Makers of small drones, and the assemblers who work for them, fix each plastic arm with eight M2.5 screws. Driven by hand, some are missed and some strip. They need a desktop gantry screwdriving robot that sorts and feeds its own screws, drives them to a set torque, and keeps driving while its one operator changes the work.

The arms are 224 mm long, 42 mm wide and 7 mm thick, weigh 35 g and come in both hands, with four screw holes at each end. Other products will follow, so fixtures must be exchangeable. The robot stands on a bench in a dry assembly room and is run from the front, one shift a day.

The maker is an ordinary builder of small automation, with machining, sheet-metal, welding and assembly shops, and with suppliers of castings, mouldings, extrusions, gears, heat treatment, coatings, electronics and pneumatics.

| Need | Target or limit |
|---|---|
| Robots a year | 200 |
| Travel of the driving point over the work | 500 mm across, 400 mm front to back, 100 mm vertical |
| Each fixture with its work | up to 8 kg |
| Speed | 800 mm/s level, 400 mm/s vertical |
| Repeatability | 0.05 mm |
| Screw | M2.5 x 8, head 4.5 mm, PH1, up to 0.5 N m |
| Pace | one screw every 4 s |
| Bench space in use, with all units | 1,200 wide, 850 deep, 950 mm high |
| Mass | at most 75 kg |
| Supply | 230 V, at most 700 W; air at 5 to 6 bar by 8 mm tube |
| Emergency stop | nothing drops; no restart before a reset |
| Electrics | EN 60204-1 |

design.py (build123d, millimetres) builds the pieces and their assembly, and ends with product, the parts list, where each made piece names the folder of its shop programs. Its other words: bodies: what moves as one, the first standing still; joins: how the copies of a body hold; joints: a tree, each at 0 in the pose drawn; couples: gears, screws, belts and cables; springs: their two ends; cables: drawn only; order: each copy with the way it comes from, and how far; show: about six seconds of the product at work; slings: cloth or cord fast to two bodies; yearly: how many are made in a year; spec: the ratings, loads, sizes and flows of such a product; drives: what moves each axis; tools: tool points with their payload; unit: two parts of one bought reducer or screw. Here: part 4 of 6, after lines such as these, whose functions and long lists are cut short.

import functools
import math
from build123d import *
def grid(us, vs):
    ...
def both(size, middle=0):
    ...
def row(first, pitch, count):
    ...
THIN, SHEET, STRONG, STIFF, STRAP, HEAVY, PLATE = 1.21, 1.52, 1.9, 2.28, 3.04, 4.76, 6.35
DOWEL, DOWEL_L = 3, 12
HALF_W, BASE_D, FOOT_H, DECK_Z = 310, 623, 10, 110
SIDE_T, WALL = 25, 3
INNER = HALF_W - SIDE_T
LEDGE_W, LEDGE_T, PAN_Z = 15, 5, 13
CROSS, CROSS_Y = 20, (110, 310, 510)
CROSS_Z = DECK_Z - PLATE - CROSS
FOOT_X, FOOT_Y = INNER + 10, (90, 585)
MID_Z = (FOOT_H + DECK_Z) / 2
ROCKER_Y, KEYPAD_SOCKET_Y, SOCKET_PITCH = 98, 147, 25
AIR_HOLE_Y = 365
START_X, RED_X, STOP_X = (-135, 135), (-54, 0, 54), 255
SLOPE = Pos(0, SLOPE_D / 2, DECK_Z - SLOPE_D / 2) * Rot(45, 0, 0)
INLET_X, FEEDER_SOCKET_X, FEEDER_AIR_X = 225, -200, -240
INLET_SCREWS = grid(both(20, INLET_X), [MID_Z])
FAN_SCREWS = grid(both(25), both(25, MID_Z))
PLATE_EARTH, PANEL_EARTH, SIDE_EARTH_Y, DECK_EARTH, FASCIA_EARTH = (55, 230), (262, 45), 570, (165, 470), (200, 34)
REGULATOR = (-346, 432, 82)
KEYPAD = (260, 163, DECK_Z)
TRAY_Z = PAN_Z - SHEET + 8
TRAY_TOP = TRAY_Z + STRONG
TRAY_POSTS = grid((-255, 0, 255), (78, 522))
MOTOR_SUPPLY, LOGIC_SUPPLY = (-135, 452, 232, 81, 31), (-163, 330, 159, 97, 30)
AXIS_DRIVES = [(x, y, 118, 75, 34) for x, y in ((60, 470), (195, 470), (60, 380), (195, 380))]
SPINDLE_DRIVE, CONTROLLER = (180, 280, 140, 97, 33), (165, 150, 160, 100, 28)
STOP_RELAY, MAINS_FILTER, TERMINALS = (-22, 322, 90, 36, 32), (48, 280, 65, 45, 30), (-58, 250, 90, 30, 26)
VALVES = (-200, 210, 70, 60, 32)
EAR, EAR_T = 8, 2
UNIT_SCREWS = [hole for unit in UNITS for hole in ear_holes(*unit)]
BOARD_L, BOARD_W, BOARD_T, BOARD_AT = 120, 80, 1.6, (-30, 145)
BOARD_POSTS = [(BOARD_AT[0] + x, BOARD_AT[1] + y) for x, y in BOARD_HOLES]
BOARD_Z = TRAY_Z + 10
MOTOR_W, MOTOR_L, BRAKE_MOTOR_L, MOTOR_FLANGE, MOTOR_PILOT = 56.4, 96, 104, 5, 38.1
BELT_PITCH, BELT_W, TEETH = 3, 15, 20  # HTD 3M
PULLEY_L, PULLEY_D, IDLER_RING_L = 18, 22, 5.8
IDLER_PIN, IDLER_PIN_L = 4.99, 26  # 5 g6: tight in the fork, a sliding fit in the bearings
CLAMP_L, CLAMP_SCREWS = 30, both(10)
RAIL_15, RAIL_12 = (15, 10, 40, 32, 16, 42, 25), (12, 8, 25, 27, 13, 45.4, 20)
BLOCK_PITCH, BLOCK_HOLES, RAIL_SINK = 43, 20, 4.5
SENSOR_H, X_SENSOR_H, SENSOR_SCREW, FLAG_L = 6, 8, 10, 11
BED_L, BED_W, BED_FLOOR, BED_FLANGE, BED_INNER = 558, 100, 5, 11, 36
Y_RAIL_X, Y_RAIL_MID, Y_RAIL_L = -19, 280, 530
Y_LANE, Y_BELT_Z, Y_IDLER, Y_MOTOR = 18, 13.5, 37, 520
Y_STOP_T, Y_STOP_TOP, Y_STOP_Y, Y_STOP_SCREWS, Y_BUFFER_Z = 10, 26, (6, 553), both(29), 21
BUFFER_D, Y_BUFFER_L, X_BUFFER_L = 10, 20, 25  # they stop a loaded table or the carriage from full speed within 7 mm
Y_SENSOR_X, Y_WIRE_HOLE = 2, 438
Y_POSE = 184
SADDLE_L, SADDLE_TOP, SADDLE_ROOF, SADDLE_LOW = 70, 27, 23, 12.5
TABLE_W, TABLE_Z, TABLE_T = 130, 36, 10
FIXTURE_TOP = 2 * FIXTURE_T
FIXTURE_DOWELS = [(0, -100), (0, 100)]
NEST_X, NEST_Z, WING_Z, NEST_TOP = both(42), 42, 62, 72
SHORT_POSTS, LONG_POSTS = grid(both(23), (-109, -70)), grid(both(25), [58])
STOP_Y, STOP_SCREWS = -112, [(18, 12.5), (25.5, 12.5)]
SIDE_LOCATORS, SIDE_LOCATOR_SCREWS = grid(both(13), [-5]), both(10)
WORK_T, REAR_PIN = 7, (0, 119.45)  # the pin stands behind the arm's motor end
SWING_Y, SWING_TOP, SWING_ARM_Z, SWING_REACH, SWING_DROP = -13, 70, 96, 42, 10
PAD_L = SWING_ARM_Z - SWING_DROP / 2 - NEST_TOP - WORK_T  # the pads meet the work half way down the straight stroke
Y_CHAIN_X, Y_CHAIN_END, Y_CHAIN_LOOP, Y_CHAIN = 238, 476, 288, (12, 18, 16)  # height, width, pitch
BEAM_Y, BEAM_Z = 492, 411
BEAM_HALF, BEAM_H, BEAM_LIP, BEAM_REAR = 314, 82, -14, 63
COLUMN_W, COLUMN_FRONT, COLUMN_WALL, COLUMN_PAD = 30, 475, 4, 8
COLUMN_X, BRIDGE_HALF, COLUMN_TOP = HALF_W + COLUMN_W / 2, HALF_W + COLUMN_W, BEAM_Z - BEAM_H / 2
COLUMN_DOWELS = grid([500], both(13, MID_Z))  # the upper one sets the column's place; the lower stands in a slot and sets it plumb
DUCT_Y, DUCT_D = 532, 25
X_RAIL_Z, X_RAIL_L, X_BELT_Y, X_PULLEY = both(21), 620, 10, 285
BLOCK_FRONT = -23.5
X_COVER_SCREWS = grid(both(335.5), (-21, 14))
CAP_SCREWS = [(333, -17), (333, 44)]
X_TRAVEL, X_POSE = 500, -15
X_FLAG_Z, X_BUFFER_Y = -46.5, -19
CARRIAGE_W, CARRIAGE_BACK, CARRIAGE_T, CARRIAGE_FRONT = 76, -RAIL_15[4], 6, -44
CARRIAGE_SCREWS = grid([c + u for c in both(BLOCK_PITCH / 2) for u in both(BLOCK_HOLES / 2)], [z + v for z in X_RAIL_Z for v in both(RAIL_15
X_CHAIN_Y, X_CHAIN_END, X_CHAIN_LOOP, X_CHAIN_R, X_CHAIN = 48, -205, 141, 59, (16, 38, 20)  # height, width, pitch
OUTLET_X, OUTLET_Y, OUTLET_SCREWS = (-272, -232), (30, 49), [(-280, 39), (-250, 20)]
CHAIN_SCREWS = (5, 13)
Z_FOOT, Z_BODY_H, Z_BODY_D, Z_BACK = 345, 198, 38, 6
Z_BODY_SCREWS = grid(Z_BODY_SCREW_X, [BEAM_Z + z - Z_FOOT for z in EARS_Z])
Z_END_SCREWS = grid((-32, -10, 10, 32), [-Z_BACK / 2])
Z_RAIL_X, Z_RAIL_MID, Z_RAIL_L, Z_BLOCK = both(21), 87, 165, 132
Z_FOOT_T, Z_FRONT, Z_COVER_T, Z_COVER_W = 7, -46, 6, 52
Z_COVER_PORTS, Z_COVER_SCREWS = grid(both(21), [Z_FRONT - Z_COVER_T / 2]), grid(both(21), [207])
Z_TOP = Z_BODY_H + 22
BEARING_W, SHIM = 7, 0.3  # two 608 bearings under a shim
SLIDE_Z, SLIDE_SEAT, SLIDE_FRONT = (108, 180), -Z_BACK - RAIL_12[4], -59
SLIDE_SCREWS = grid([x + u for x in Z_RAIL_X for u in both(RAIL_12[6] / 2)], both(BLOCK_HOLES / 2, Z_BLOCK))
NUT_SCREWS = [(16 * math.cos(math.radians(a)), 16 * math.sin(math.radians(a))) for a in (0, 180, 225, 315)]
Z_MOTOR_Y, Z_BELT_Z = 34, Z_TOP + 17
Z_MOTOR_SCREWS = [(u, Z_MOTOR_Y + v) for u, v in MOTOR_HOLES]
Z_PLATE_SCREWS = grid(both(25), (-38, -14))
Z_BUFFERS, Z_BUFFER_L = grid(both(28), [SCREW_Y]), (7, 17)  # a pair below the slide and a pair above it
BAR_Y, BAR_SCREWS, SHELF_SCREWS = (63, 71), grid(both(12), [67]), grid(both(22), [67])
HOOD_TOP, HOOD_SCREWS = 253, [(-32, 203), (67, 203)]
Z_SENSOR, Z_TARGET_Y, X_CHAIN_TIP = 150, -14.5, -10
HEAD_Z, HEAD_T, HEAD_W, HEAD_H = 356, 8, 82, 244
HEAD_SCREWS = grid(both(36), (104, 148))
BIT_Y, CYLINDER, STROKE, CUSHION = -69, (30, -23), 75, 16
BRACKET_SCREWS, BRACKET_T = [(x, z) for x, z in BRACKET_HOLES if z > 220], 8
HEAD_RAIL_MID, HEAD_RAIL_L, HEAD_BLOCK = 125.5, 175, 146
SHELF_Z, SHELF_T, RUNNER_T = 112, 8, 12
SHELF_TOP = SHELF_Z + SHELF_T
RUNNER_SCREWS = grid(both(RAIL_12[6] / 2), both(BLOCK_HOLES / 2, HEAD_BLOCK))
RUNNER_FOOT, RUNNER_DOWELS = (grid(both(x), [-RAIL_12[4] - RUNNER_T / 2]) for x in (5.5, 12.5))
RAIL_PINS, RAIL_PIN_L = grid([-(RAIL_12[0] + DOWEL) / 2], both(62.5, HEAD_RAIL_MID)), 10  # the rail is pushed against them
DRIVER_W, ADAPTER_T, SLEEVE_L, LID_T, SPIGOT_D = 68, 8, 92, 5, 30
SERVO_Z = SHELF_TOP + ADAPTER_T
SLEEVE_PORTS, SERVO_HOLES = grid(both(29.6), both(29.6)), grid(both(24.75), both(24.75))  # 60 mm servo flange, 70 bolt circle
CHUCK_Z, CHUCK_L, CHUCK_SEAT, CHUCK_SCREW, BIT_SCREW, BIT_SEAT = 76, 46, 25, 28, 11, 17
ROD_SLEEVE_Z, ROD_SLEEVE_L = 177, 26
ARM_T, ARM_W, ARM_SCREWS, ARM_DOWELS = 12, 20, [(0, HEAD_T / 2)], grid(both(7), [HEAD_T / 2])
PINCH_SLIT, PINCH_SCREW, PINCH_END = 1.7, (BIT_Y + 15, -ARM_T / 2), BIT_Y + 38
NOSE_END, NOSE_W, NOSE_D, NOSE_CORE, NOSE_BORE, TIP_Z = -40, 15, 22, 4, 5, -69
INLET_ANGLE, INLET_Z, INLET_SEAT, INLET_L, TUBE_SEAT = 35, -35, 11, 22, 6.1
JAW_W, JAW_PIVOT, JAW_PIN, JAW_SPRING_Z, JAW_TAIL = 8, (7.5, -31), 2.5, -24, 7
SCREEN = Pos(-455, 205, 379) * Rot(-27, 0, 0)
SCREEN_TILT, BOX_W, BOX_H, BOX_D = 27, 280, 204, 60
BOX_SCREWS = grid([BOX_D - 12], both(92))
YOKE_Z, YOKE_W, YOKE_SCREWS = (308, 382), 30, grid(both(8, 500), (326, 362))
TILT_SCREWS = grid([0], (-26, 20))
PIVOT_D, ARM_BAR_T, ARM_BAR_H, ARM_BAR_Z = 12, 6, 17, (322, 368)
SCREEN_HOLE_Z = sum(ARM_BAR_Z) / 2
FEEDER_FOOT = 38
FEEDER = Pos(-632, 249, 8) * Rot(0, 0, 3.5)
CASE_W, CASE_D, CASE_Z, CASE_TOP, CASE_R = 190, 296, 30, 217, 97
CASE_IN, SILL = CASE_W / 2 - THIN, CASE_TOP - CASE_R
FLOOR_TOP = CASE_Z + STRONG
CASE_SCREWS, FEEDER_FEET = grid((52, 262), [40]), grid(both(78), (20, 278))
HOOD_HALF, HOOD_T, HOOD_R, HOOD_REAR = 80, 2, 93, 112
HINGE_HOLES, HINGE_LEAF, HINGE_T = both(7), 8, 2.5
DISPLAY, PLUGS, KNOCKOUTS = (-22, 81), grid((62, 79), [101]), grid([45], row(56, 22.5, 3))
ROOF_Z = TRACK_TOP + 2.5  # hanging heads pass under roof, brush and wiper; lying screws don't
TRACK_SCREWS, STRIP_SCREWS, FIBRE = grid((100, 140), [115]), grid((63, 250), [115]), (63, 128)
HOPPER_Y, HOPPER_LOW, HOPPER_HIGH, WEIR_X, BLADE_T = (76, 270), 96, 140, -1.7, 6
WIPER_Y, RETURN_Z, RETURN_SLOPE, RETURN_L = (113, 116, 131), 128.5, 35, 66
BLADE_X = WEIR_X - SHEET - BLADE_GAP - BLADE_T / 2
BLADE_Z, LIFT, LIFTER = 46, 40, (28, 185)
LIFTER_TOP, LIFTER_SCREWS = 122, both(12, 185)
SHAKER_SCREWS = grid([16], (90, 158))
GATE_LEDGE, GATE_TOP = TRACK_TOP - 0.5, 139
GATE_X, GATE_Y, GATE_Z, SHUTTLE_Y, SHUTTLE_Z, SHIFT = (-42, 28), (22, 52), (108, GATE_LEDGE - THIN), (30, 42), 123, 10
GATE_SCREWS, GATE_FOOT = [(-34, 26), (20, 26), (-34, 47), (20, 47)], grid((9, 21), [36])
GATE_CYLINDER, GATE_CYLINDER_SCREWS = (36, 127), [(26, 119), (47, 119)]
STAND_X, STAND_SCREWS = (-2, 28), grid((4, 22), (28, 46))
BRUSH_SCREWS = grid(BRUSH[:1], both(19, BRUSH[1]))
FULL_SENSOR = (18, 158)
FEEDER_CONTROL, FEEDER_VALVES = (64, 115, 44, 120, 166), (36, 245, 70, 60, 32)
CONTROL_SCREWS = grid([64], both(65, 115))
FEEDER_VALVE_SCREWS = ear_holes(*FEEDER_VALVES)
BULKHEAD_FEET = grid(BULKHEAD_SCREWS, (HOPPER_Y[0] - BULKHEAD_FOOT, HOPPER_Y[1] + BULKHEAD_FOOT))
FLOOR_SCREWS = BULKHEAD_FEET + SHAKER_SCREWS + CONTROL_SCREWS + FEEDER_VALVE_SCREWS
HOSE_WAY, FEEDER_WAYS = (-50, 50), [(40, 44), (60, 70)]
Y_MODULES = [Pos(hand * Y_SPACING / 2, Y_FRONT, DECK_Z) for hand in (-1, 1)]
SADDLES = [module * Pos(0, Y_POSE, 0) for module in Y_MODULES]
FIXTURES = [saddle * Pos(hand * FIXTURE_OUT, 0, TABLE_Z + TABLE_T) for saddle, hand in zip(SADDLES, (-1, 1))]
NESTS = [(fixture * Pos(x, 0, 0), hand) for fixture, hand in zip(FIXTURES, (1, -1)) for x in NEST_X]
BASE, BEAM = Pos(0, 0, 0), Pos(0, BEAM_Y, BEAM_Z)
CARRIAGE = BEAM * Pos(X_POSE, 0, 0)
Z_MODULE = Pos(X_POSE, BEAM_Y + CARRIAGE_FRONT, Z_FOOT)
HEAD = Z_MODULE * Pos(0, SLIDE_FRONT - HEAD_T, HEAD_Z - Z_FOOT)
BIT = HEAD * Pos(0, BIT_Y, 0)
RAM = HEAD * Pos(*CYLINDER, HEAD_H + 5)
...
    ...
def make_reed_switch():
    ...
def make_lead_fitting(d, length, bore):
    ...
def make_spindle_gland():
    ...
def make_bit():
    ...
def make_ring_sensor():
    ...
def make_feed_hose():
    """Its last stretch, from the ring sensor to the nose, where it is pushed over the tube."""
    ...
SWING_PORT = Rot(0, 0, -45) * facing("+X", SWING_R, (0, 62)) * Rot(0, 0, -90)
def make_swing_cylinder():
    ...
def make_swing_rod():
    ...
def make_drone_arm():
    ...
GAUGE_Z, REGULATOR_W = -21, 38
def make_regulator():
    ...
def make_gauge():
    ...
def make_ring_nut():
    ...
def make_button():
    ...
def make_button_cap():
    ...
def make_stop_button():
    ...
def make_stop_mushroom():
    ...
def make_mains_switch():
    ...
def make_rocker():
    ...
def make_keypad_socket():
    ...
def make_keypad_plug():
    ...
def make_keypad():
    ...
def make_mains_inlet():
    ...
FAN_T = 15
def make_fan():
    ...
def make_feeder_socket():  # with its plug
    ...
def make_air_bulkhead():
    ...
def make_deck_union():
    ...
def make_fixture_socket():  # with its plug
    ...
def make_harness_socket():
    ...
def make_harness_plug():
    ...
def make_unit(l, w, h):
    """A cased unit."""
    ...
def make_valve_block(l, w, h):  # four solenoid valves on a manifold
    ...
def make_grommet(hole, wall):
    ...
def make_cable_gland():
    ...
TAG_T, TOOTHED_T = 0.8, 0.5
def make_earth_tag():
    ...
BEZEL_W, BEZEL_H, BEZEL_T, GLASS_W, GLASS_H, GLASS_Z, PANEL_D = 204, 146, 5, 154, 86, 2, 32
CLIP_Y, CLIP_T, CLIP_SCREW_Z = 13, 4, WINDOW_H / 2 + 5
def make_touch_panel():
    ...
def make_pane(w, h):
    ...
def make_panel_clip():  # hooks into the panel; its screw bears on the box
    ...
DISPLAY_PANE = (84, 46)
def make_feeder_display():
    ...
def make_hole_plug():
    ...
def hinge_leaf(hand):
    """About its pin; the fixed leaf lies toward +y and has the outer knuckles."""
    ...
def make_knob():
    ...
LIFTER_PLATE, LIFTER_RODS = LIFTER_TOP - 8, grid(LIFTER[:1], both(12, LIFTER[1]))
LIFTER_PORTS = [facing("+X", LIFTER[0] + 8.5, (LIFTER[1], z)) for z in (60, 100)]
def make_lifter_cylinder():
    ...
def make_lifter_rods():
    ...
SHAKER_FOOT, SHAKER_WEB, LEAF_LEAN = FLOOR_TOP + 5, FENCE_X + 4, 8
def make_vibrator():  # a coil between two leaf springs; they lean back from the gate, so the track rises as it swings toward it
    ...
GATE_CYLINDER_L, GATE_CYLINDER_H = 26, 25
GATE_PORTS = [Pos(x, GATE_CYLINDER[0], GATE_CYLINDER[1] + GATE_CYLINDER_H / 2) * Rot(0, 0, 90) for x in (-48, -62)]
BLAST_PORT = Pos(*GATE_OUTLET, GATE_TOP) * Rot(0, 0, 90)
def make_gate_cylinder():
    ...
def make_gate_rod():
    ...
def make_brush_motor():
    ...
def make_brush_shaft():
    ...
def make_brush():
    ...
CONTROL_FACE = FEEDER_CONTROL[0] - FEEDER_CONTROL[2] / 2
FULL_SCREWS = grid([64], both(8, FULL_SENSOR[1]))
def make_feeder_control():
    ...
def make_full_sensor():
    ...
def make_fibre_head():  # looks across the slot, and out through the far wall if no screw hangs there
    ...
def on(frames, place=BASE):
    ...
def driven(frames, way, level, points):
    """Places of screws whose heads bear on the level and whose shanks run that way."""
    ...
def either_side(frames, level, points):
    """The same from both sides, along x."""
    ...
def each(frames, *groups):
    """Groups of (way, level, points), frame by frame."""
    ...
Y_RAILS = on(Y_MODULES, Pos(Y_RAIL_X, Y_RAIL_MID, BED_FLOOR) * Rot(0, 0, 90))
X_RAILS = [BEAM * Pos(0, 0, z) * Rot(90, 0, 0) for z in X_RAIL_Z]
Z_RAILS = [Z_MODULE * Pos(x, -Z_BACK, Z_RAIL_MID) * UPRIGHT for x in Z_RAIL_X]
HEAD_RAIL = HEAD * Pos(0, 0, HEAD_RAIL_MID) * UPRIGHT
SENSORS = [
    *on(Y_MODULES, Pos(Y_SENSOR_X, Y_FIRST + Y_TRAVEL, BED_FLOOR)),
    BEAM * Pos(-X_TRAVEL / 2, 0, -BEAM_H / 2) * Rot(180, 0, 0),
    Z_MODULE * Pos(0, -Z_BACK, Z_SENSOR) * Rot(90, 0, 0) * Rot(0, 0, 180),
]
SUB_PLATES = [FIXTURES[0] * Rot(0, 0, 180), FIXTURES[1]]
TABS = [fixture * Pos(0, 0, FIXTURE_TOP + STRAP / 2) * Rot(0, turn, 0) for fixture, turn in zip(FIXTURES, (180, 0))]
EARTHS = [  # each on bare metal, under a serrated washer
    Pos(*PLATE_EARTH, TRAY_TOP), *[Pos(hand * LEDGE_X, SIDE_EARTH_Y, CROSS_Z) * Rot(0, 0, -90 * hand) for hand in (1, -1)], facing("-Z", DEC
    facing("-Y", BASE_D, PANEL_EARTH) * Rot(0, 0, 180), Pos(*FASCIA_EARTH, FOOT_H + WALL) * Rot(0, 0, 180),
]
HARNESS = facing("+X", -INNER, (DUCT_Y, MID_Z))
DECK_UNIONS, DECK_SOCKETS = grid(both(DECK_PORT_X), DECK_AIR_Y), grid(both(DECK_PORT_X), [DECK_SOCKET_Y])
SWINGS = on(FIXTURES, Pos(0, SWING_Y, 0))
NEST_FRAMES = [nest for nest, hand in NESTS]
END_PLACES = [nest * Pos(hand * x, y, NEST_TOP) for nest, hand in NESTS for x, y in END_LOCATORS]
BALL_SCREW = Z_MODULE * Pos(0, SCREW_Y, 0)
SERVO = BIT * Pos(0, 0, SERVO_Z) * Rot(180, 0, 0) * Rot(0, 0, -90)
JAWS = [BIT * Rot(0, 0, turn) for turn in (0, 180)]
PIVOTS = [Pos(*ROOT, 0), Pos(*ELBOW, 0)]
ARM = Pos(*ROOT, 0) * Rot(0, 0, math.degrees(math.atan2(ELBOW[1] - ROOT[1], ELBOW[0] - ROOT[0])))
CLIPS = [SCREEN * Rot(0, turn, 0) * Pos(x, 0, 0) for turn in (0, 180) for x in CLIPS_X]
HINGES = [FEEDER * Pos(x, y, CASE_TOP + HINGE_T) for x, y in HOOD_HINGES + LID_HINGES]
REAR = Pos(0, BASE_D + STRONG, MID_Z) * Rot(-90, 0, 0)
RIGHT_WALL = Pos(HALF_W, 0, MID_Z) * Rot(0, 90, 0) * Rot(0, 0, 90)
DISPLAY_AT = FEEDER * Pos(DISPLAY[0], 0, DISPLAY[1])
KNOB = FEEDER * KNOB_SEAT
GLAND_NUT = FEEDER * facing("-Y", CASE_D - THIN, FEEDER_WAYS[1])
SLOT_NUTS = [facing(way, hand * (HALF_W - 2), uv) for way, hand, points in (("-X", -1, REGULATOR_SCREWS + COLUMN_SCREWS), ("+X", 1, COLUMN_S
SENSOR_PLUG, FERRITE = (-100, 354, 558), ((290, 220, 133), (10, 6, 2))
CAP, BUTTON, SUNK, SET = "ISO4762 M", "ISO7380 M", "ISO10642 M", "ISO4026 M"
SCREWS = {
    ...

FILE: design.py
    "Beam cap screw": (BUTTON + "3x6", driven(BEAM, "-Z", BEAM_H / 2 + THIN, [(hand * x, y) for hand in (-1, 1) for x, y in CAP_SCREWS] + OUTLET_SCREWS)),
    "X rail screw": (CAP + "3x10", driven(X_RAILS, "-Z", RAIL_15[1] - RAIL_SINK, grid(rail_holes(RAIL_15, 0, X_RAIL_L), [0]))),
    "X tension bolt": (CAP + "4x30", driven(BEAM, "+X", 11 - BRIDGE_HALF, [(X_BELT_Y, 0)])),
    "Carriage screw": (CAP + "3x6", driven(CARRIAGE, "+Y", CARRIAGE_BACK - CARRIAGE_T + 3.3, CARRIAGE_SCREWS)),
    "X clamp screw": (CAP + "3x8", driven(CARRIAGE, "+Y", CARRIAGE_BACK - CARRIAGE_T + 3.3, grid(CLAMP_SCREWS, [0]))),
    "X flag screw": (CAP + "3x20", driven(CARRIAGE, "+Y", CARRIAGE_FRONT + 14, [(0, X_FLAG_Z)])),
    "X cover screw": (CAP + "4x8", driven(BEAM, "+Y", BLOCK_FRONT - X_COVER_T + 4, X_COVER_SCREWS)),
    "X chain screw": (BUTTON + "3x6", driven(BEAM, "-Z", BEAM_H / 2 + CHAIN_WALL, [(X_CHAIN_END + s, X_CHAIN_Y) for s in CHAIN_SCREWS])),
    "Shelf chain screw": (BUTTON + "3x5", driven(Z_MODULE, "-Z", Z_BODY_H + CHAIN_WALL, CHAIN_SHELF_SCREWS)),
    "Z body screw": (CAP + "4x12", driven(Z_MODULE, "+Y", 2.5 - Z_BACK, Z_BODY_SCREWS)),
    "Z rail screw": (CAP + "3x8", driven(Z_RAILS, "-Z", RAIL_12[1] - RAIL_SINK, grid(rail_holes(RAIL_12, 0, Z_RAIL_L), [0]))),
    "Z slide screw": (CAP + "3x25", driven(Z_MODULE, "+Y", SLIDE_SEAT - 22, SLIDE_SCREWS)),
    "Z target screw": (BUTTON + "3x6", driven(Z_MODULE, "-Y", Z_TARGET_Y, [(0, Z_SENSOR)])),
    "Ball nut screw": (CAP + "4x16", driven(BALL_SCREW, "-Z", SLIDE_Z[1] + NUT_FLANGE, NUT_SCREWS)),
    "Z foot screw": (SUNK + "3x12", driven(Z_MODULE, "+Z", -Z_FOOT_T, Z_END_SCREWS)),
    "Z cover foot screw": (SUNK + "3x12", driven(Z_MODULE, "+Z", -Z_FOOT_T, Z_COVER_PORTS)),
    "Z cover screw": (SUNK + "3x10", driven(Z_MODULE, "+Y", Z_FRONT - Z_COVER_T, Z_COVER_SCREWS)),
    "Bearing block screw": (CAP + "3x25", driven(Z_MODULE, "-Z", Z_TOP - 4, Z_END_SCREWS)),
    "Motor plate screw": (CAP + "4x12", driven(Z_MODULE, "-Z", Z_TOP + PLATE, Z_PLATE_SCREWS)),
    "Z motor screw": (CAP + "4x16", driven(Z_MODULE, "+Z", Z_TOP - MOTOR_FLANGE, Z_MOTOR_SCREWS)),
    "Chain bar screw": (CAP + "3x12", driven(Z_MODULE, "-Z", Z_TOP + PLATE, BAR_SCREWS)),
    "Chain shelf screw": (BUTTON + "3x8", driven(Z_MODULE, "+Z", Z_BODY_H - STRAP, SHELF_SCREWS)),
    "Z hood screw": (BUTTON + "3x5", either_side(Z_MODULE, CARRIAGE_W / 2 + THIN, HOOD_SCREWS)),
    "Head screw": (CAP + "4x12", driven(HEAD, "+Y", 4.5, HEAD_SCREWS)),
    "Head rail screw": (CAP + "3x8", driven(HEAD_RAIL, "-Z", RAIL_12[1] - RAIL_SINK, grid(rail_holes(RAIL_12, 0, HEAD_RAIL_L), [0]))),
    "Bracket screw": (CAP + "3x16", driven(HEAD, "+Y", -BRACKET_T, BRACKET_SCREWS)),
    "Runner screw": (CAP + "3x10", driven(HEAD, "+Y", 5 - RAIL_12[4] - RUNNER_T, RUNNER_SCREWS)),
    "Driver shelf screw": (CAP + "4x10", driven(HEAD, "+Z", SHELF_Z + 4.2, RUNNER_FOOT)),
    "Sleeve screw": (CAP + "3x20", driven(BIT, "+Z", SHELF_Z + 3.5, SLEEVE_PORTS)),
    "Servo screw": (CAP + "4x12", driven(BIT, "-Z", SERVO_Z + SERVO_FLANGE, SERVO_HOLES)),
    "Driver lid screw": (SUNK + "3x12", driven(BIT, "-Z", SERVO_Z + SLEEVE_L + LID_T, SLEEVE_PORTS)),
    "Chuck set screw": (SET + "4x5", driven(BIT, "-Y", 11.5, [(0, CHUCK_Z + CHUCK_SCREW)])),
    "Bit set screw": (SET + "3x6", driven(BIT, "-Y", 7.5, [(0, CHUCK_Z + BIT_SCREW)])),
    "Nose arm screw": (CAP + "5x16", driven(HEAD, "+Z", 5.5 - ARM_T, ARM_SCREWS)),
    "Nose pinch screw": (CAP + "4x20", driven(HEAD, "-X", ARM_W / 2, [PINCH_SCREW])),
    "Yoke screw": (BUTTON + "5x12", driven(BASE, "+X", -BRIDGE_HALF - HEAVY, YOKE_SCREWS)),
    "Pivot bolt": (CAP + "6x85", driven(PIVOTS, "-Z", YOKE_Z[1], [(0, 0)])),
    "Screen yoke screw": (BUTTON + "4x8", driven(SCREEN, "+Y", BOX_D - STIFF, TILT_SCREWS)),
    "Screen box screw": (BUTTON + "3x5", either_side(SCREEN, BOX_W / 2, BOX_SCREWS)),
    "Clip screw": (CAP + "4x20", driven(CLIPS, "-Y", THIN + 20, [(0, CLIP_SCREW_Z)])),
    "Feeder foot screw": (CAP + "4x12", driven(FEEDER, "+Z", CASE_Z - 8, FEEDER_FEET)),
    "Feeder case screw": (BUTTON + "3x5", either_side(FEEDER, CASE_W / 2, CASE_SCREWS)),
    "Brush motor screw": (BUTTON + "3x5", driven(FEEDER, "+X", -CASE_W / 2, BRUSH_SCREWS)),
    "Hinge screw": (BUTTON + "3x4", driven(HINGES, "+Z", -HINGE_T - THIN, grid(HINGE_HOLES, [HINGE_LEAF]))),
    "Hood screw": (BUTTON + "3x5", driven(HINGES[:2], "+Z", -HINGE_T - HOOD_T, grid(HINGE_HOLES, [-HINGE_LEAF]))),
    "Hopper lid screw": (BUTTON + "3x4", driven(HINGES[2:], "+Z", -HINGE_T - THIN, grid(HINGE_HOLES, [-HINGE_LEAF]))),
    "Knob screw": (BUTTON + "3x8", driven(KNOB, "+Z", -HOOD_T, [(0, 0)])),
    "Hopper screw": (BUTTON + "4x6", driven(FEEDER, "-Z", FLOOR_TOP + SHEET, BULKHEAD_FEET)),
    "Lifter screw": (BUTTON + "4x8", driven(FEEDER, "+Z", CASE_Z, LIFTER_RODS)),
    "Strap screw": (BUTTON + "4x8", driven(FEEDER, "-Z", LIFTER_TOP + STRONG, LIFTER_RODS)),
    "Blade screw": (CAP + "3x8", driven(FEEDER, "+Z", BLADE_Z - STRONG, grid([BLADE_X], LIFTER_SCREWS))),
    "Vibrator screw": (CAP + "4x10", driven(FEEDER, "-Z", SHAKER_FOOT, SHAKER_SCREWS)),
    "Track screw": (CAP + "3x12", driven(FEEDER, "-X", SHAKER_WEB, TRACK_SCREWS)),
    "Hold-down screw": (BUTTON + "3x8", driven(FEEDER, "-X", FENCE_X, STRIP_SCREWS)),
    "Stand screw": (BUTTON + "4x10", driven(FEEDER, "+Z", CASE_Z, STAND_SCREWS)),
    "Gate foot screw": (CAP + "4x20", driven(FEEDER, "-Z", SHUTTLE_Z - 4.5, GATE_FOOT)),
    "Gate cover screw": (CAP + "3x10", driven(FEEDER, "-Z", GATE_TOP - 3.3, GATE_SCREWS)),
    "Gate cylinder screw": (CAP + "3x30", driven(FEEDER, "+X", GATE_X[0] - GATE_CYLINDER_L, GATE_CYLINDER_SCREWS)),
    "Feeder unit screw": (CAP + "4x6", driven(FEEDER, "-Z", FLOOR_TOP + EAR_T, CONTROL_SCREWS + FEEDER_VALVE_SCREWS)),
    "Full sensor screw": (CAP + "3x20", driven(FEEDER, "+X", CONTROL_FACE - FULL_SENSOR[0] + 2, FULL_SCREWS)),
}
CLINCH_NUTS = {  # thread, the sheet, places on its far side
    "Inlet nut": (3, "Rear panel", driven(BASE, "+Y", BASE_D, INLET_SCREWS)),
    "Unit nut": (4, "Electrical plate", driven(BASE, "+Z", TRAY_Z, UNIT_SCREWS + [PLATE_EARTH])),
    "Screen box nut": (3, "Screen back", each([SCREEN], ("-X", THIN + STIFF - BOX_W / 2, BOX_SCREWS), ("+X", BOX_W / 2 - THIN - STIFF, BOX_SCREWS))),
    "Feeder floor nut": (4, "Feeder floor", driven(FEEDER, "+Z", CASE_Z, FLOOR_SCREWS)),
    "Feeder foot nut": (4, "Feeder floor", driven(FEEDER, "-Z", FLOOR_TOP, FEEDER_FEET)),
    "Feeder case nut": (3, "Feeder floor", each([FEEDER], ("-X", STRONG - CASE_IN, CASE_SCREWS), ("+X", CASE_IN - STRONG, CASE_SCREWS))),
}


def placed(piece, places, shift=BASE):
    return [place * piece for place in on(places, shift)]


def screws(name):
    standard, places = SCREWS[name]
    return placed(make_screw(standard), places)


def clinch_nuts(name):
    d, sheet, places = CLINCH_NUTS[name]
    return placed(make_clinch_nut(d), places)


def spots(frames, points, z):
    return [frame * Pos(*uv, z) for frame in on(frames) for uv in points]


def unit_at(x, y, l, w, h):
    return Pos(x, y, TRAY_TOP) * make_unit(l, w, h)


if __name__ == "__main__":
    assembly = Compound(children=[
        # base
        make_left_side(),  # Left side-1
        make_right_side(),  # Right side-1
        *placed(make_cross_member(), spots(BASE, grid([0], CROSS_Y), CROSS_Z)),  # Cross member
        make_left_corner(),  # Left corner-1
        make_right_corner(),  # Right corner-1
        make_fascia(),  # Fascia-1
        *placed(make_fascia_cap(), spots(BASE, grid(both(HALF_W + SHEET / 2), [0]), 0)),  # Fascia cap
        Pos(0, 0, DECK_Z) * make_deck(),  # Deck-1
        Pos(0, BASE_D, 0) * make_rear_panel(),  # Rear panel-1
        Pos(0, 0, PAN_Z - SHEET) * make_floor_pan(),  # Floor pan-1
        *placed(make_foot(20, 18, FOOT_H, 5, 4), spots(BASE, grid(both(FOOT_X), FOOT_Y), 0)),  # Foot
        *placed(make_slot_nut(), SLOT_NUTS),  # Slot nut
        *placed(make_pin(5, 10), [facing(way, hand * (HALF_W - 4), uv) for way, hand in (("-X", -1), ("+X", 1)) for uv in COLUMN_DOWELS]),  # Column dowel
        *placed(make_deck_union(), spots(BASE, DECK_UNIONS, DECK_Z)),  # Deck union
        *placed(make_nut(8, 10, 3), spots(BASE, DECK_UNIONS, DECK_Z - PLATE - 3)),  # Union nut
        *placed(make_fixture_socket(), spots(BASE, DECK_SOCKETS, DECK_Z)),  # Fixture socket
        *placed(make_nut(12, 15, 3), spots(BASE, DECK_SOCKETS, DECK_Z - PLATE - 3)),  # Fixture socket nut
        HARNESS * make_harness_socket(),  # Harness socket-1
        HARNESS * make_harness_plug(),  # Harness plug-1
        *placed(make_button(), spots(SLOPE, grid(START_X + RED_X, [0]), 0)),  # Push button
        *placed(make_button_cap(), spots(SLOPE, grid(START_X, [0]), 0)),  # Green button cap
        *placed(make_button_cap(), spots(SLOPE, grid(RED_X, [0]), 0)),  # Red button cap
        *placed(make_nut(19, 22, 3), spots(SLOPE, grid(START_X + RED_X, [0]), -WALL - 3)),  # Button nut
        SLOPE * Pos(STOP_X, 0, 0) * make_stop_button(),  # Emergency stop-1
        SLOPE * Pos(STOP_X, 0, 0) * make_stop_mushroom(),  # Stop mushroom-1
        SLOPE * Pos(STOP_X, 0, -WALL - 4) * make_nut(22, 25, 4),  # Stop nut-1
        Pos(0, ROCKER_Y, 0) * RIGHT_WALL * make_mains_switch(),  # Mains switch-1
        Pos(0, ROCKER_Y, 0) * RIGHT_WALL * make_rocker(),  # Rocker-1
        Pos(0, KEYPAD_SOCKET_Y, 0) * RIGHT_WALL * make_keypad_socket(),  # Keypad socket-1
        Pos(0, KEYPAD_SOCKET_Y, 0) * RIGHT_WALL * make_keypad_plug(),  # Keypad plug-1
        Pos(*KEYPAD) * make_keypad(),  # Keypad-1
        Plane(FERRITE[0], z_dir=Vector(FERRITE[1])).location * make_lead_fitting(14, 14, 5.6),  # Ferrite sleeve-1
        REAR * Pos(INLET_X, 0, 0) * make_mains_inlet(),  # Mains inlet-1
        REAR * Pos(0, 0, -STRONG - FAN_T) * make_fan(),  # Fan-1
        *placed(make_nut(4, 7, 3.2), driven(BASE, "+Y", BASE_D - FAN_T, FAN_SCREWS)),  # Fan nut
        REAR * Pos(FEEDER_SOCKET_X, 0, 0) * make_feeder_socket(),  # Feeder socket-1
        REAR * Pos(FEEDER_SOCKET_X, 0, -STRONG - 3) * make_nut(16, 19, 3),  # Socket nut-1
        REAR * Pos(FEEDER_AIR_X, 0, 0) * make_air_bulkhead(),  # Air bulkhead-1
        REAR * Pos(FEEDER_AIR_X, 0, -STRONG - 4) * make_nut(10, 14, 4),  # Bulkhead nut-1
        Pos(*REGULATOR) * make_regulator_bracket(),  # Regulator bracket-1
        Pos(*REGULATOR) * make_regulator(),  # Regulator-1
        Pos(*REGULATOR) * make_ring_nut(),  # Regulator nut-1
        Pos(*REGULATOR) * facing("-X", -REGULATOR_W / 2, (0, GAUGE_Z)) * make_gauge(),  # Gauge-1
        *placed(make_grommet(12, WALL), [*driven(BASE, "+X", -HALF_W, [(AIR_HOLE_Y, MID_Z)]), *driven(BEAM, "-Y", BEAM_REAR, [(X_WIRE_HOLES[0], 0)]), *driven(BEAM, "+Z", -BEAM_H / 2, [(X_WIRE_HOLES[1], 40)]), *driven(BASE, "-X", -INNER, [(AIR_HOLE_Y, MID_Z)])]),  # Grommet
        *placed(make_grommet(20, WALL), driven(BASE, "+X", INNER, [(KEYPAD_SOCKET_Y, MID_Z)])),  # Wide grommet
        *placed(make_grommet(12, THIN), driven(FEEDER, "-Y", CASE_D, [HOSE_WAY, FEEDER_WAYS[0]])),  # Feeder grommet
        FEEDER * facing("+Y", CASE_D, FEEDER_WAYS[1]) * make_cable_gland(),  # Feeder gland-1
        GLAND_NUT * make_nut(12, 15, 4),  # Gland nut-1
        facing("-X", -BRIDGE_HALF, (DUCT_Y + 6, SCREEN_HOLE_Z)) * make_grommet(12, COLUMN_WALL),  # Column grommet-1
        *placed(make_grommet(12, SHEET), [*driven(FEEDER, "-Y", HOPPER_Y[0], [HOSE_WAY]), *driven(FEEDER, "+Y", HOPPER_Y[1], [HOSE_WAY])]),  # Hopper grommet
        # electrics
        *placed(make_ring(4, 7.1, 8), spots(BASE, TRAY_POSTS, PAN_Z - SHEET)),  # Plate standoff
        Pos(0, 0, TRAY_Z) * make_electrical_plate(),  # Electrical plate-1
        unit_at(*MOTOR_SUPPLY),  # Motor supply-1
        unit_at(*LOGIC_SUPPLY),  # Logic supply-1
        *placed(make_unit(*AXIS_DRIVES[0][2:]), spots(BASE, [drive[:2] for drive in AXIS_DRIVES], TRAY_TOP)),  # Axis driver
        unit_at(*SPINDLE_DRIVE),  # Spindle driver-1
        unit_at(*CONTROLLER),  # Controller-1
        unit_at(*STOP_RELAY),  # Stop relay-1
        unit_at(*MAINS_FILTER),  # Mains filter-1
        unit_at(*TERMINALS),  # Terminal strip-1
        Pos(*VALVES[:2], TRAY_TOP) * make_valve_block(*VALVES[2:]),  # Valve block-1
        FEEDER * Pos(*FEEDER_VALVES[:2], FLOOR_TOP) * make_valve_block(*FEEDER_VALVES[2:]),  # Valve block-2
        *placed(make_ring(4.3, 8, TOOTHED_T), EARTHS),  # Earth washer
        *placed(make_earth_tag(), EARTHS, Pos(0, 0, TOOTHED_T)),  # Earth tag
        *placed(make_nut(4, 7, 3.2), EARTHS[4:], Pos(0, 0, TOOTHED_T + TAG_T)),  # Earth nut
        *placed(make_ring(3, 4.2, 10), spots(BASE, BOARD_POSTS, TRAY_Z)),  # Board standoff
        Pos(*BOARD_AT, BOARD_Z) * make_interface_board(),  # Interface board-1
        # belt drives of both tables, then of the bridge
        *placed(make_axis_motor(), MOTORS),  # Axis motor
        *placed(make_motor_shaft(8, 21), MOTORS),  # Axis motor shaft
        *placed(make_pulley(), PULLEYS[:4]),  # Pulley
        PULLEYS[4] * make_pulley(flanged=False),  # Plain pulley-1
        *placed(make_idler_fork(), IDLERS),  # Idler fork
        *placed(make_pin(IDLER_PIN, IDLER_PIN_L), IDLERS, Pos(0, 0, -IDLER_PIN_L / 2)),  # Idler pin
        *placed(make_idler_wheel(), IDLERS),  # Idler
        *placed(make_ring(6.9, 11, 5), [idler * Pos(0, 0, z) for idler in IDLERS for z in (-PULLEY_L / 2, PULLEY_L / 2 - 5)]),  # Idler bearing outer ring
        *placed(make_ring(5, 6.9, IDLER_RING_L), [idler * Pos(0, 0, z - IDLER_RING_L / 2) for idler in IDLERS for z in both((PULLEY_L - 5) / 2)]),  # Idler bearing inner ring
        *placed(make_belt(Y_SPAN), Y_DRIVES),  # Y belt
        X_DRIVE * make_belt(X_SPAN),  # X belt-1
        *placed(make_home_sensor(SENSOR_H), SENSORS[:2] + SENSORS[3:]),  # Home sensor
        SENSORS[2] * make_home_sensor(X_SENSOR_H),  # X home sensor-1
        *placed(make_home_flag(), [*on(SADDLES, Pos(Y_SENSOR_X, 0, SADDLE_ROOF - FLAG_L)), CARRIAGE * facing("-Y", CARRIAGE_BACK + FLAG_L, (0, X_FLAG_Z))]),  # Home flag
        *placed(make_buffer(Y_BUFFER_L, BUFFER_D), each(Y_MODULES, ("-Y", Y_STOP_Y[0] + Y_STOP_T / 2, [(Y_RAIL_X, Y_BUFFER_Z)]), ("+Y", Y_STOP_Y[1] - Y_STOP_T / 2, [(Y_RAIL_X, Y_BUFFER_Z)]))),  # Buffer
        *placed(make_buffer(X_BUFFER_L, BUFFER_D), [BEAM * facing(way, x, (X_BUFFER_Y, 0)) for way, x in (("+X", -BEAM_HALF), ("-X", BEAM_HALF))]),  # X buffer
        # Y modules
        *placed(make_y_bed(), Y_MODULES),  # Y bed
        *placed(make_rail(RAIL_15, Y_RAIL_L), Y_RAILS),  # Y rail
        *placed(make_rail_block(RAIL_15), spots(Y_RAILS, grid(both(BLOCK_PITCH / 2, Y_POSE - Y_RAIL_MID), [0]), 0)),  # Y rail block
        *placed(make_y_stop_block(), spots(Y_MODULES, grid([0], Y_STOP_Y), 0)),  # Y stop block
        *placed(make_y_saddle(), SADDLES),  # Y saddle
        *placed(make_y_belt_clamp(), Y_DRIVES, Pos(Y_MOTOR - Y_POSE, 0, -BELT_W / 2)),  # Y belt clamp
        *placed(make_y_cover(), Y_MODULES),  # Y cover
        *placed(make_y_end_plate(), spots(Y_MODULES, grid([0], (-SHEET, BED_L)), 0)),  # Y end plate

        *placed(make_table(), SADDLES, Pos(0, 0, TABLE_Z)),  # Table
        # fixtures
        *placed(make_sub_plate(), SUB_PLATES),  # Sub plate
        *placed(make_pin(6, 16), spots(FIXTURES, FIXTURE_DOWELS, 0)),  # Fixture dowel
        *placed(make_fixture_plate(), FIXTURES),  # Fixture plate
        *placed(make_short_post(), spots(NEST_FRAMES, SHORT_POSTS, FIXTURE_TOP)),  # Short post
        *placed(make_long_post(), spots(NEST_FRAMES, LONG_POSTS, FIXTURE_TOP)),  # Long post
        *placed(make_nest(), NEST_FRAMES),  # Nest
        *placed(make_left_stop(), NEST_FRAMES[:2], Pos(0, STOP_Y, NEST_TOP)),  # Left stop
        *placed(make_right_stop(), NEST_FRAMES[2:], Pos(0, STOP_Y, NEST_TOP)),  # Right stop
        *placed(make_side_locator(), spots(NEST_FRAMES, SIDE_LOCATORS, NEST_TOP)),  # Side locator
        *placed(make_end_locator(), END_PLACES),  # End locator
        *placed(make_pin(4, 16), spots(NEST_FRAMES, [REAR_PIN], WING_Z)),  # Rear pin
        *placed(make_drone_arm(), [nest * Pos(0, 0, NEST_TOP + WORK_T / 2) * Rot(0, 90 - 90 * hand, 0) for nest, hand in NESTS]),  # Drone arm
        *placed(make_swing_cylinder(), SWINGS),  # Swing cylinder
        *placed(make_swing_rod(), SWINGS),  # Swing rod
        *placed(make_throttle(), SWINGS, SWING_PORT),  # Clamp throttle
        *placed(make_clamp_arm(), SWINGS, Pos(0, 0, SWING_ARM_Z)),  # Clamp arm
        *placed(make_buffer(PAD_L), driven(SWINGS, "+Z", SWING_ARM_Z, grid([0], both(SWING_REACH)))),  # Clamp pad
        *placed(make_chain_tab(), TABS),  # Chain tab
        *placed(make_y_chain(), spots(BASE, grid(both(Y_CHAIN_X), [0]), 0), Rot(0, 0, -90)),  # Y drag chain
        # bridge
        Pos(-COLUMN_X, BEAM_Y, 0) * make_left_column(),  # Left column-1
        Pos(COLUMN_X, BEAM_Y, 0) * make_right_column(),  # Right column-1
        BEAM * make_beam(),  # Beam-1
        BEAM * make_left_end_block(),  # Left end block-1
        BEAM * make_right_end_block(),  # Right end block-1
        *placed(make_beam_cap(), [BEAM * Pos(hand * (BRIDGE_HALF + BEAM_HALF) / 2, 0, (BEAM_H + THIN) / 2) * Rot(0, 90 - 90 * hand, 0) for hand in (-1, 1)]),  # Beam cap
        BEAM * Pos(0, 0, BEAM_H / 2) * make_outlet_plate(),  # Outlet plate-1
        *placed(make_rail(RAIL_15, X_RAIL_L), X_RAILS),  # X rail
        *placed(make_rail_block(RAIL_15), spots(X_RAILS, grid(both(BLOCK_PITCH / 2, X_POSE), [0]), 0)),  # X rail block
        CARRIAGE * make_x_carriage(),  # X carriage-1
        X_DRIVE * Pos(X_PULLEY - X_POSE, 0, -BELT_W / 2) * make_x_belt_clamp(),  # X belt clamp-1
        BEAM * make_x_cover(),  # X cover-1
        Pos(0, BEAM_Y + X_CHAIN_Y, 0) * make_x_chain(),  # X drag chain-1
        # Z module
        Z_MODULE * make_z_body(),  # Z body-1
        *placed(make_rail(RAIL_12, Z_RAIL_L), Z_RAILS),  # Z rail
        *placed(make_rail_block(RAIL_12), Z_RAILS, Pos(Z_BLOCK - Z_RAIL_MID, 0, 0)),  # Z rail block
        Z_MODULE * make_z_slide(),  # Z slide-1
        Z_MODULE * make_z_foot(),  # Z foot-1
        Z_MODULE * make_z_bearing_block(),  # Z bearing block-1
        BALL_SCREW * make_ball_screw(),  # Ball screw-1
        BALL_SCREW * Pos(0, 0, SLIDE_Z[1]) * make_ball_nut(),  # Ball nut-1
        BALL_SCREW * Pos(0, 0, -5) * make_ring(10.6, 16, 5),  # Floating bearing outer ring-1
        BALL_SCREW * Pos(0, 0, -5) * make_ring(8, 10.6, 5),  # Floating bearing inner ring-1
        *placed(make_ring(12.5, 22, BEARING_W), [BALL_SCREW * Pos(0, 0, z) for z in row(SCREW_SHOULDER, BEARING_W, 2)]),  # Fixed bearing outer ring
        *placed(make_ring(8, 12.5, BEARING_W), [BALL_SCREW * Pos(0, 0, z) for z in row(SCREW_SHOULDER, BEARING_W, 2)]),  # Fixed bearing inner ring
        BALL_SCREW * Pos(0, 0, Z_TOP - SHIM) * make_ring(17, 21.9, SHIM),  # Bearing shim-1
        BALL_SCREW * Pos(0, 0, Z_TOP - SHIM) * make_lock_nut(),  # Lock nut-1
        *placed(make_buffer(Z_BUFFER_L[0], BUFFER_D), driven(Z_MODULE, "-Z", 0, Z_BUFFERS)),  # Lower Z buffer
        *placed(make_buffer(Z_BUFFER_L[1], BUFFER_D), driven(Z_MODULE, "+Z", Z_BODY_H, Z_BUFFERS)),  # Upper Z buffer
        Z_MODULE * Pos(0, 0, Z_TOP) * make_z_motor_plate(),  # Z motor plate-1
        Z_DRIVE * Pos(0, 0, Z_TOP - Z_BELT_Z) * make_brake_motor(),  # Z motor-1
        Z_DRIVE * Pos(0, 0, Z_TOP - Z_BELT_Z) * make_motor_shaft(8, 21),  # Z motor shaft-1
        *placed(make_nut(4, 7, 3.2), spots(Z_MODULE, Z_MOTOR_SCREWS, Z_TOP + PLATE)),  # Z motor nut
        Z_DRIVE * make_belt(Z_SPAN),  # Z belt-1
        Z_MODULE * make_chain_bar(),  # Chain bar-1
        Z_MODULE * Pos(0, 0, Z_BODY_H) * make_chain_shelf(),  # Chain shelf-1
        Z_MODULE * make_z_hood(),  # Z hood-1
        Z_MODULE * make_z_cover(),  # Z cover-1
        # head
        HEAD * make_head_plate(),  # Head plate-1
        *placed(make_pin(DOWEL, RAIL_PIN_L), [HEAD * facing("-Y", HEAD_T, uv) for uv in RAIL_PINS]),  # Rail pin
        *placed(make_pin(DOWEL, DOWEL_L), spots(HEAD, ARM_DOWELS, -DOWEL_L / 2)),  # Arm dowel
        *placed(make_pin(DOWEL, DOWEL_L), spots(HEAD, RUNNER_DOWELS, SHELF_TOP - DOWEL_L / 2)),  # Shelf dowel
        HEAD_RAIL * make_rail(RAIL_12, HEAD_RAIL_L),  # Head rail-1
        HEAD_RAIL * Pos(HEAD_BLOCK - HEAD_RAIL_MID, 0, 0) * make_rail_block(RAIL_12),  # Head rail block-1
        HEAD * make_cylinder_bracket(),  # Cylinder bracket-1
        RAM * make_ram_cylinder(),  # Ram cylinder-1
        RAM * make_ram_rod(),  # Ram rod-1
        RAM * Pos(0, 0, -6) * make_nut(16, 19, 6),  # Cylinder nut-1
        RAM * Pos(0, 0, CYLINDER_TAIL + 48) * make_stud(6, 60),  # Stroke screw-1
        RAM * Pos(0, 0, CYLINDER_TAIL) * make_nut(6, 10, 5.2),  # Stroke nut-1
        *placed(make_throttle(), [RAM * port for port in PORT_FACES]),  # Throttle
        *placed(make_reed_switch(), [RAM * Pos(0, 0, z) for z in REEDS_Z]),  # Reed switch
        *placed(make_ring(BARREL_D, BARREL_D + 2 * BAND_T, BAND_W), [RAM * Pos(0, 0, z - BAND_W / 2) for z in REEDS_Z]),  # Switch band
        HEAD * Pos(*CYLINDER, ROD_SLEEVE_Z + ROD_SLEEVE_L) * make_nut(6, 10, 3),  # Rod nut-1
        HEAD * Pos(*CYLINDER, ROD_SLEEVE_Z) * make_ring(6, 9, ROD_SLEEVE_L),  # Coupling nut-1
        HEAD * Pos(*CYLINDER, SHELF_Z) * make_push_rod(),  # Push rod-1
        HEAD * Pos(*CYLINDER, SHELF_TOP) * make_cushion_spring(),  # Cushion spring-1
        HEAD * facing("-Z", SHELF_Z, CYLINDER) * make_ring(4.3, 12, WASHER_T),  # Push rod washer-1
        HEAD * facing("-Z", SHELF_Z - WASHER_T, CYLINDER) * make_nut(4, 7, 3.2, 1.8),  # Push rod nut-1
        HEAD * make_driver_runner(),  # Driver runner-1
        HEAD * make_driver_shelf(),  # Driver shelf-1
        BIT * Pos(0, 0, SHELF_TOP) * make_driver_adapter(),  # Driver adapter-1
        SERVO * make_servo(),  # Spindle motor-1
        SERVO * make_motor_shaft(14, 30),  # Spindle shaft-1
        BIT * Pos(0, 0, SERVO_Z) * make_driver_sleeve(),  # Driver sleeve-1
        BIT * Pos(0, 0, SERVO_Z + SLEEVE_L) * make_driver_lid(),  # Driver lid-1
        BIT * Pos(0, 0, SERVO_Z + SLEEVE_L + LID_T) * make_spindle_gland(),  # Spindle gland-1
        BIT * Pos(0, 0, CHUCK_Z) * make_chuck(),  # Chuck-1
        BIT * make_bit(),  # Bit-1
        HEAD * make_nose_arm(),  # Nose arm-1
        BIT * make_nose(),  # Nose-1
        *placed(make_hose_tube(), [BIT * INLET * Pos(0, 0, INLET_SEAT), FEEDER * Pos(*GATE_OUTLET, GATE_Z[0] + OUTLET_SEAT - INLET_L)]),  # Hose tube
        *placed(make_jaw(), JAWS),  # Jaw
        *placed(make_pin(JAW_PIN, 14), JAWS, facing("+X", -7, JAW_PIVOT)),  # Jaw pin
        *placed(make_jaw_spring(), JAWS, facing("+Y", NOSE_CORE, (0, JAW_SPRING_Z))),  # Jaw spring
        make_feed_hose(),  # Feed hose-1
        RING * make_ring_sensor(),  # Ring sensor-1
        Pos(*SENSOR_PLUG) * make_lead_fitting(10, 30, 3.2),  # Sensor connector-1
        # screen
        PIVOTS[0] * make_column_yoke(),  # Column yoke-1
        PIVOTS[0] * make_arm_stop(),  # Arm stop-1
        *placed(make_pivot_tube(), PIVOTS, Pos(0, 0, YOKE_Z[0] + HEAVY)),  # Pivot tube
        *placed(make_ring(6.4, 12, WAVE_T), PIVOTS, Pos(0, 0, YOKE_Z[1] - HEAVY - WAVE_T)),  # Pivot washer
        *placed(make_arm_bar(), [ARM * Pos(PIVOT_D / 2, 0, z) for z in ARM_BAR_Z]),  # Arm bar
        *placed(make_nut(6, 10, 5.2, 1.8), driven(PIVOTS, "+Z", YOKE_Z[0], [(0, 0)])),  # Pivot nut
        PIVOTS[1] * make_screen_yoke(),  # Screen yoke-1
        SCREEN * make_screen_back(),  # Screen back-1
        SCREEN * make_screen_box(),  # Screen box-1
        SCREEN * make_touch_panel(),  # Touch panel-1
        SCREEN * Pos(0, 2 - BEZEL_T, GLASS_Z) * make_pane(GLASS_W, GLASS_H),  # Touch panel glass-1
        *placed(make_panel_clip(), CLIPS),  # Panel clip
        # feeder
        FEEDER * make_feeder_floor(),  # Feeder floor-1
        *placed(make_foot(30, 22, FEEDER_FOOT, 4, 8), spots(FEEDER, FEEDER_FEET, CASE_Z - FEEDER_FOOT)),  # Feeder foot
        FEEDER * make_feeder_shell(),  # Feeder shell-1
        FEEDER * Pos(-CASE_W / 2, 0, 0) * make_feeder_left_side(),  # Feeder left side-1
        FEEDER * Pos(CASE_IN, 0, 0) * make_feeder_right_side(),  # Feeder right side-1
        FEEDER * make_feeder_hood(),  # Feeder hood-1
        FEEDER * Pos(0, 0, CASE_TOP - THIN) * make_hopper_lid(),  # Hopper lid-1
        FEEDER * Pos(0, 0, CASE_TOP - 2 * THIN) * make_lid_stop(),  # Lid stop-1
        *placed(hinge_leaf(1), HINGES),  # Fixed hinge leaf
        *placed(hinge_leaf(-1), HINGES),  # Moving hinge leaf
        KNOB * make_knob(),  # Hood knob-1
        DISPLAY_AT * Rot(90, 0, 0) * make_feeder_display(),  # Feeder display-1
        DISPLAY_AT * Pos(0, -0.7, 0) * make_pane(*DISPLAY_PANE),  # Feeder display glass-1
        *placed(make_hole_plug(), driven(FEEDER, "+Y", 0, PLUGS)),  # Hole plug
        FEEDER * make_front_bulkhead(),  # Front bulkhead-1
        FEEDER * make_rear_bulkhead(),  # Rear bulkhead-1
        FEEDER * make_hopper_chute(),  # Hopper chute-1
        FEEDER * make_hopper_weir(),  # Hopper weir-1
        FEEDER * Pos(0, HOPPER_Y[0], RETURN_Z) * Rot(-RETURN_SLOPE, 0, 0) * make_return_plate(),  # Return plate-1
        FEEDER * Pos(BLADE_X, 0, 0) * make_lifter_blade(),  # Lifter blade-1
        FEEDER * make_lifter_strap(),  # Lifter strap-1
        FEEDER * make_lifter_cylinder(),  # Lifter cylinder-1
        FEEDER * make_lifter_rods(),  # Lifter rods-1
        FEEDER * make_vibrator(),  # Vibrator-1
        FEEDER * make_feeder_track(),  # Feeder track-1
        FEEDER * make_hold_down(),  # Hold-down-1
        FEEDER * Pos(0, 0, ROOF_Z) * make_wiper(),  # Wiper-1
        FEEDER * make_gate_stand(),  # Gate stand-1
        FEEDER * make_gate_body(),  # Gate body-1
        FEEDER * make_gate_shuttle(),  # Gate shuttle-1
        FEEDER * Pos(0, 0, GATE_Z[1]) * make_gate_ledge(),  # Gate ledge-1
        FEEDER * make_gate_cover(),  # Gate cover-1
        FEEDER * make_gate_cylinder(),  # Gate cylinder-1
        FEEDER * make_gate_rod(),  # Gate rod-1
        *placed(make_throttle(), [FEEDER * port for port in (BLAST_PORT, *GATE_PORTS, *LIFTER_PORTS)]),  # Feeder throttle
        FEEDER * make_brush_motor(),  # Brush motor-1
        FEEDER * make_brush_shaft(),  # Brush shaft-1
        FEEDER * make_brush(),  # Brush-1
        FEEDER * make_feeder_control(),  # Feeder control-1
        FEEDER * make_full_sensor(),  # Full sensor-1
        FEEDER * facing("+X", FENCE_X, FIBRE) * make_fibre_head(),  # Fibre head-1
        # clinch nuts
        *clinch_nuts("Inlet nut"),  # Inlet nut
        *clinch_nuts("Unit nut"),  # Unit nut
        *clinch_nuts("Screen box nut"),  # Screen box nut
        *clinch_nuts("Feeder floor nut"),  # Feeder floor nut
        *clinch_nuts("Feeder foot nut"),  # Feeder foot nut
        *clinch_nuts("Feeder case nut"),  # Feeder case nut
        # screws
        *screws("Cross member screw"),  # Cross member screw
        *screws("Corner screw"),  # Corner screw
        *screws("Fascia cap screw"),  # Fascia cap screw
        *screws("Rear panel screw"),  # Rear panel screw
        *screws("Inlet screw"),  # Inlet screw
        *screws("Fan screw"),  # Fan screw
        *screws("Socket screw"),  # Socket screw
        *screws("Pan screw"),  # Pan screw
        *screws("Electrical plate screw"),  # Electrical plate screw
        *screws("Unit screw"),  # Unit screw
        *screws("Earth screw"),  # Earth screw
        *screws("Earth bolt"),  # Earth bolt
        *screws("Harness screw"),  # Harness screw
        *screws("Board screw"),  # Board screw
        *screws("Foot screw"),  # Foot screw
        *screws("Regulator screw"),  # Regulator screw
        *screws("Column screw"),  # Column screw
        *screws("Bed screw"),  # Bed screw
        *screws("Y rail screw"),  # Y rail screw
        *screws("Motor screw"),  # Motor screw
        *screws("Pulley set screw"),  # Pulley set screw
        *screws("Pulley lock screw"),  # Pulley lock screw
        *screws("Stop block screw"),  # Stop block screw
        *screws("Y tension bolt"),  # Y tension bolt
        *screws("Sensor screw"),  # Sensor screw
        *screws("Saddle screw"),  # Saddle screw
        *screws("Y clamp screw"),  # Y clamp screw
        *screws("Y flag screw"),  # Y flag screw
        *screws("Y cover screw"),  # Y cover screw
        *screws("End plate screw"),  # End plate screw
        *screws("Table screw"),  # Table screw
        *screws("Sub plate screw"),  # Sub plate screw
        *screws("Fixture screw"),  # Fixture screw
        *screws("Short post screw"),  # Short post screw
        *screws("Long post screw"),  # Long post screw
        *screws("Locator screw"),  # Locator screw
        *screws("Swing cylinder screw"),  # Swing cylinder screw
        *screws("Clamp arm screw"),  # Clamp arm screw
        *screws("Tab screw"),  # Tab screw
        *screws("Y chain screw"),  # Y chain screw
        *screws("Tab chain screw"),  # Tab chain screw
        *screws("End block screw"),  # End block screw
        *screws("Bridge screw"),  # Bridge screw
        *screws("Beam cap screw"),  # Beam cap screw
        *screws("X rail screw"),  # X rail screw
        *screws("X tension bolt"),  # X tension bolt
        *screws("Carriage screw"),  # Carriage screw
        *screws("X clamp screw"),  # X clamp screw
        *screws("X flag screw"),  # X flag screw
        *screws("X cover screw"),  # X cover screw
        *screws("X chain screw"),  # X chain screw
        *screws("Shelf chain screw"),  # Shelf chain screw
        *screws("Z body screw"),  # Z body screw
        *screws("Z rail screw"),  # Z rail screw
        *screws("Z slide screw"),  # Z slide screw
        *screws("Z target screw"),  # Z target screw
        *screws("Ball nut screw"),  # Ball nut screw
        *screws("Z foot screw"),  # Z foot screw
        *screws("Z cover foot screw"),  # Z cover foot screw
        *screws("Z cover screw"),  # Z cover screw
        *screws("Bearing block screw"),  # Bearing block screw
        *screws("Motor plate screw"),  # Motor plate screw
        *screws("Z motor screw"),  # Z motor screw
        *screws("Chain bar screw"),  # Chain bar screw
        *screws("Chain shelf screw"),  # Chain shelf screw
        *screws("Z hood screw"),  # Z hood screw
        *screws("Head screw"),  # Head screw
        *screws("Head rail screw"),  # Head rail screw
        *screws("Bracket screw"),  # Bracket screw
        *screws("Runner screw"),  # Runner screw
        *screws("Driver shelf screw"),  # Driver shelf screw
        *screws("Sleeve screw"),  # Sleeve screw
        *screws("Servo screw"),  # Servo screw
        *screws("Driver lid screw"),  # Driver lid screw
        *screws("Chuck set screw"),  # Chuck set screw
        *screws("Bit set screw"),  # Bit set screw
        *screws("Nose arm screw"),  # Nose arm screw
        *screws("Nose pinch screw"),  # Nose pinch screw
        *screws("Yoke screw"),  # Yoke screw
        *screws("Pivot bolt"),  # Pivot bolt
        *screws("Screen yoke screw"),  # Screen yoke screw
        *screws("Screen box screw"),  # Screen box screw
        *screws("Clip screw"),  # Clip screw
        *screws("Feeder foot screw"),  # Feeder foot screw
        *screws("Feeder case screw"),  # Feeder case screw
        *screws("Brush motor screw"),  # Brush motor screw
        *screws("Hinge screw"),  # Hinge screw
        *screws("Hood screw"),  # Hood screw
        *screws("Hopper lid screw"),  # Hopper lid screw
        *screws("Knob screw"),  # Knob screw
        *screws("Hopper screw"),  # Hopper screw
        *screws("Lifter screw"),  # Lifter screw
        *screws("Strap screw"),  # Strap screw
        *screws("Blade screw"),  # Blade screw
        *screws("Vibrator screw"),  # Vibrator screw
        *screws("Track screw"),  # Track screw
        *screws("Hold-down screw"),  # Hold-down screw
        *screws("Stand screw"),  # Stand screw
        *screws("Gate foot screw"),  # Gate foot screw
        *screws("Gate cover screw"),  # Gate cover screw
        *screws("Gate cylinder screw"),  # Gate cylinder screw
        *screws("Feeder unit screw"),  # Feeder unit screw
        *screws("Full sensor screw"),  # Full sensor screw
    ])


# ======== Bill of materials

EXTRUSION, ALUMINIUM, STEEL, STAINLESS, ACETAL = "aluminium 6063-T6", "aluminium 6061-T6", "steel DC01", "stainless steel 304", "acetal (POM)"
SATIN, BRIGHT, GREY, WHITE, DARK, BLACK = "#c3c4cc anodised", "aluminium", "#b4b4b6 paint", "#e6e8ec paint", "#26272e paint", "black plastic"
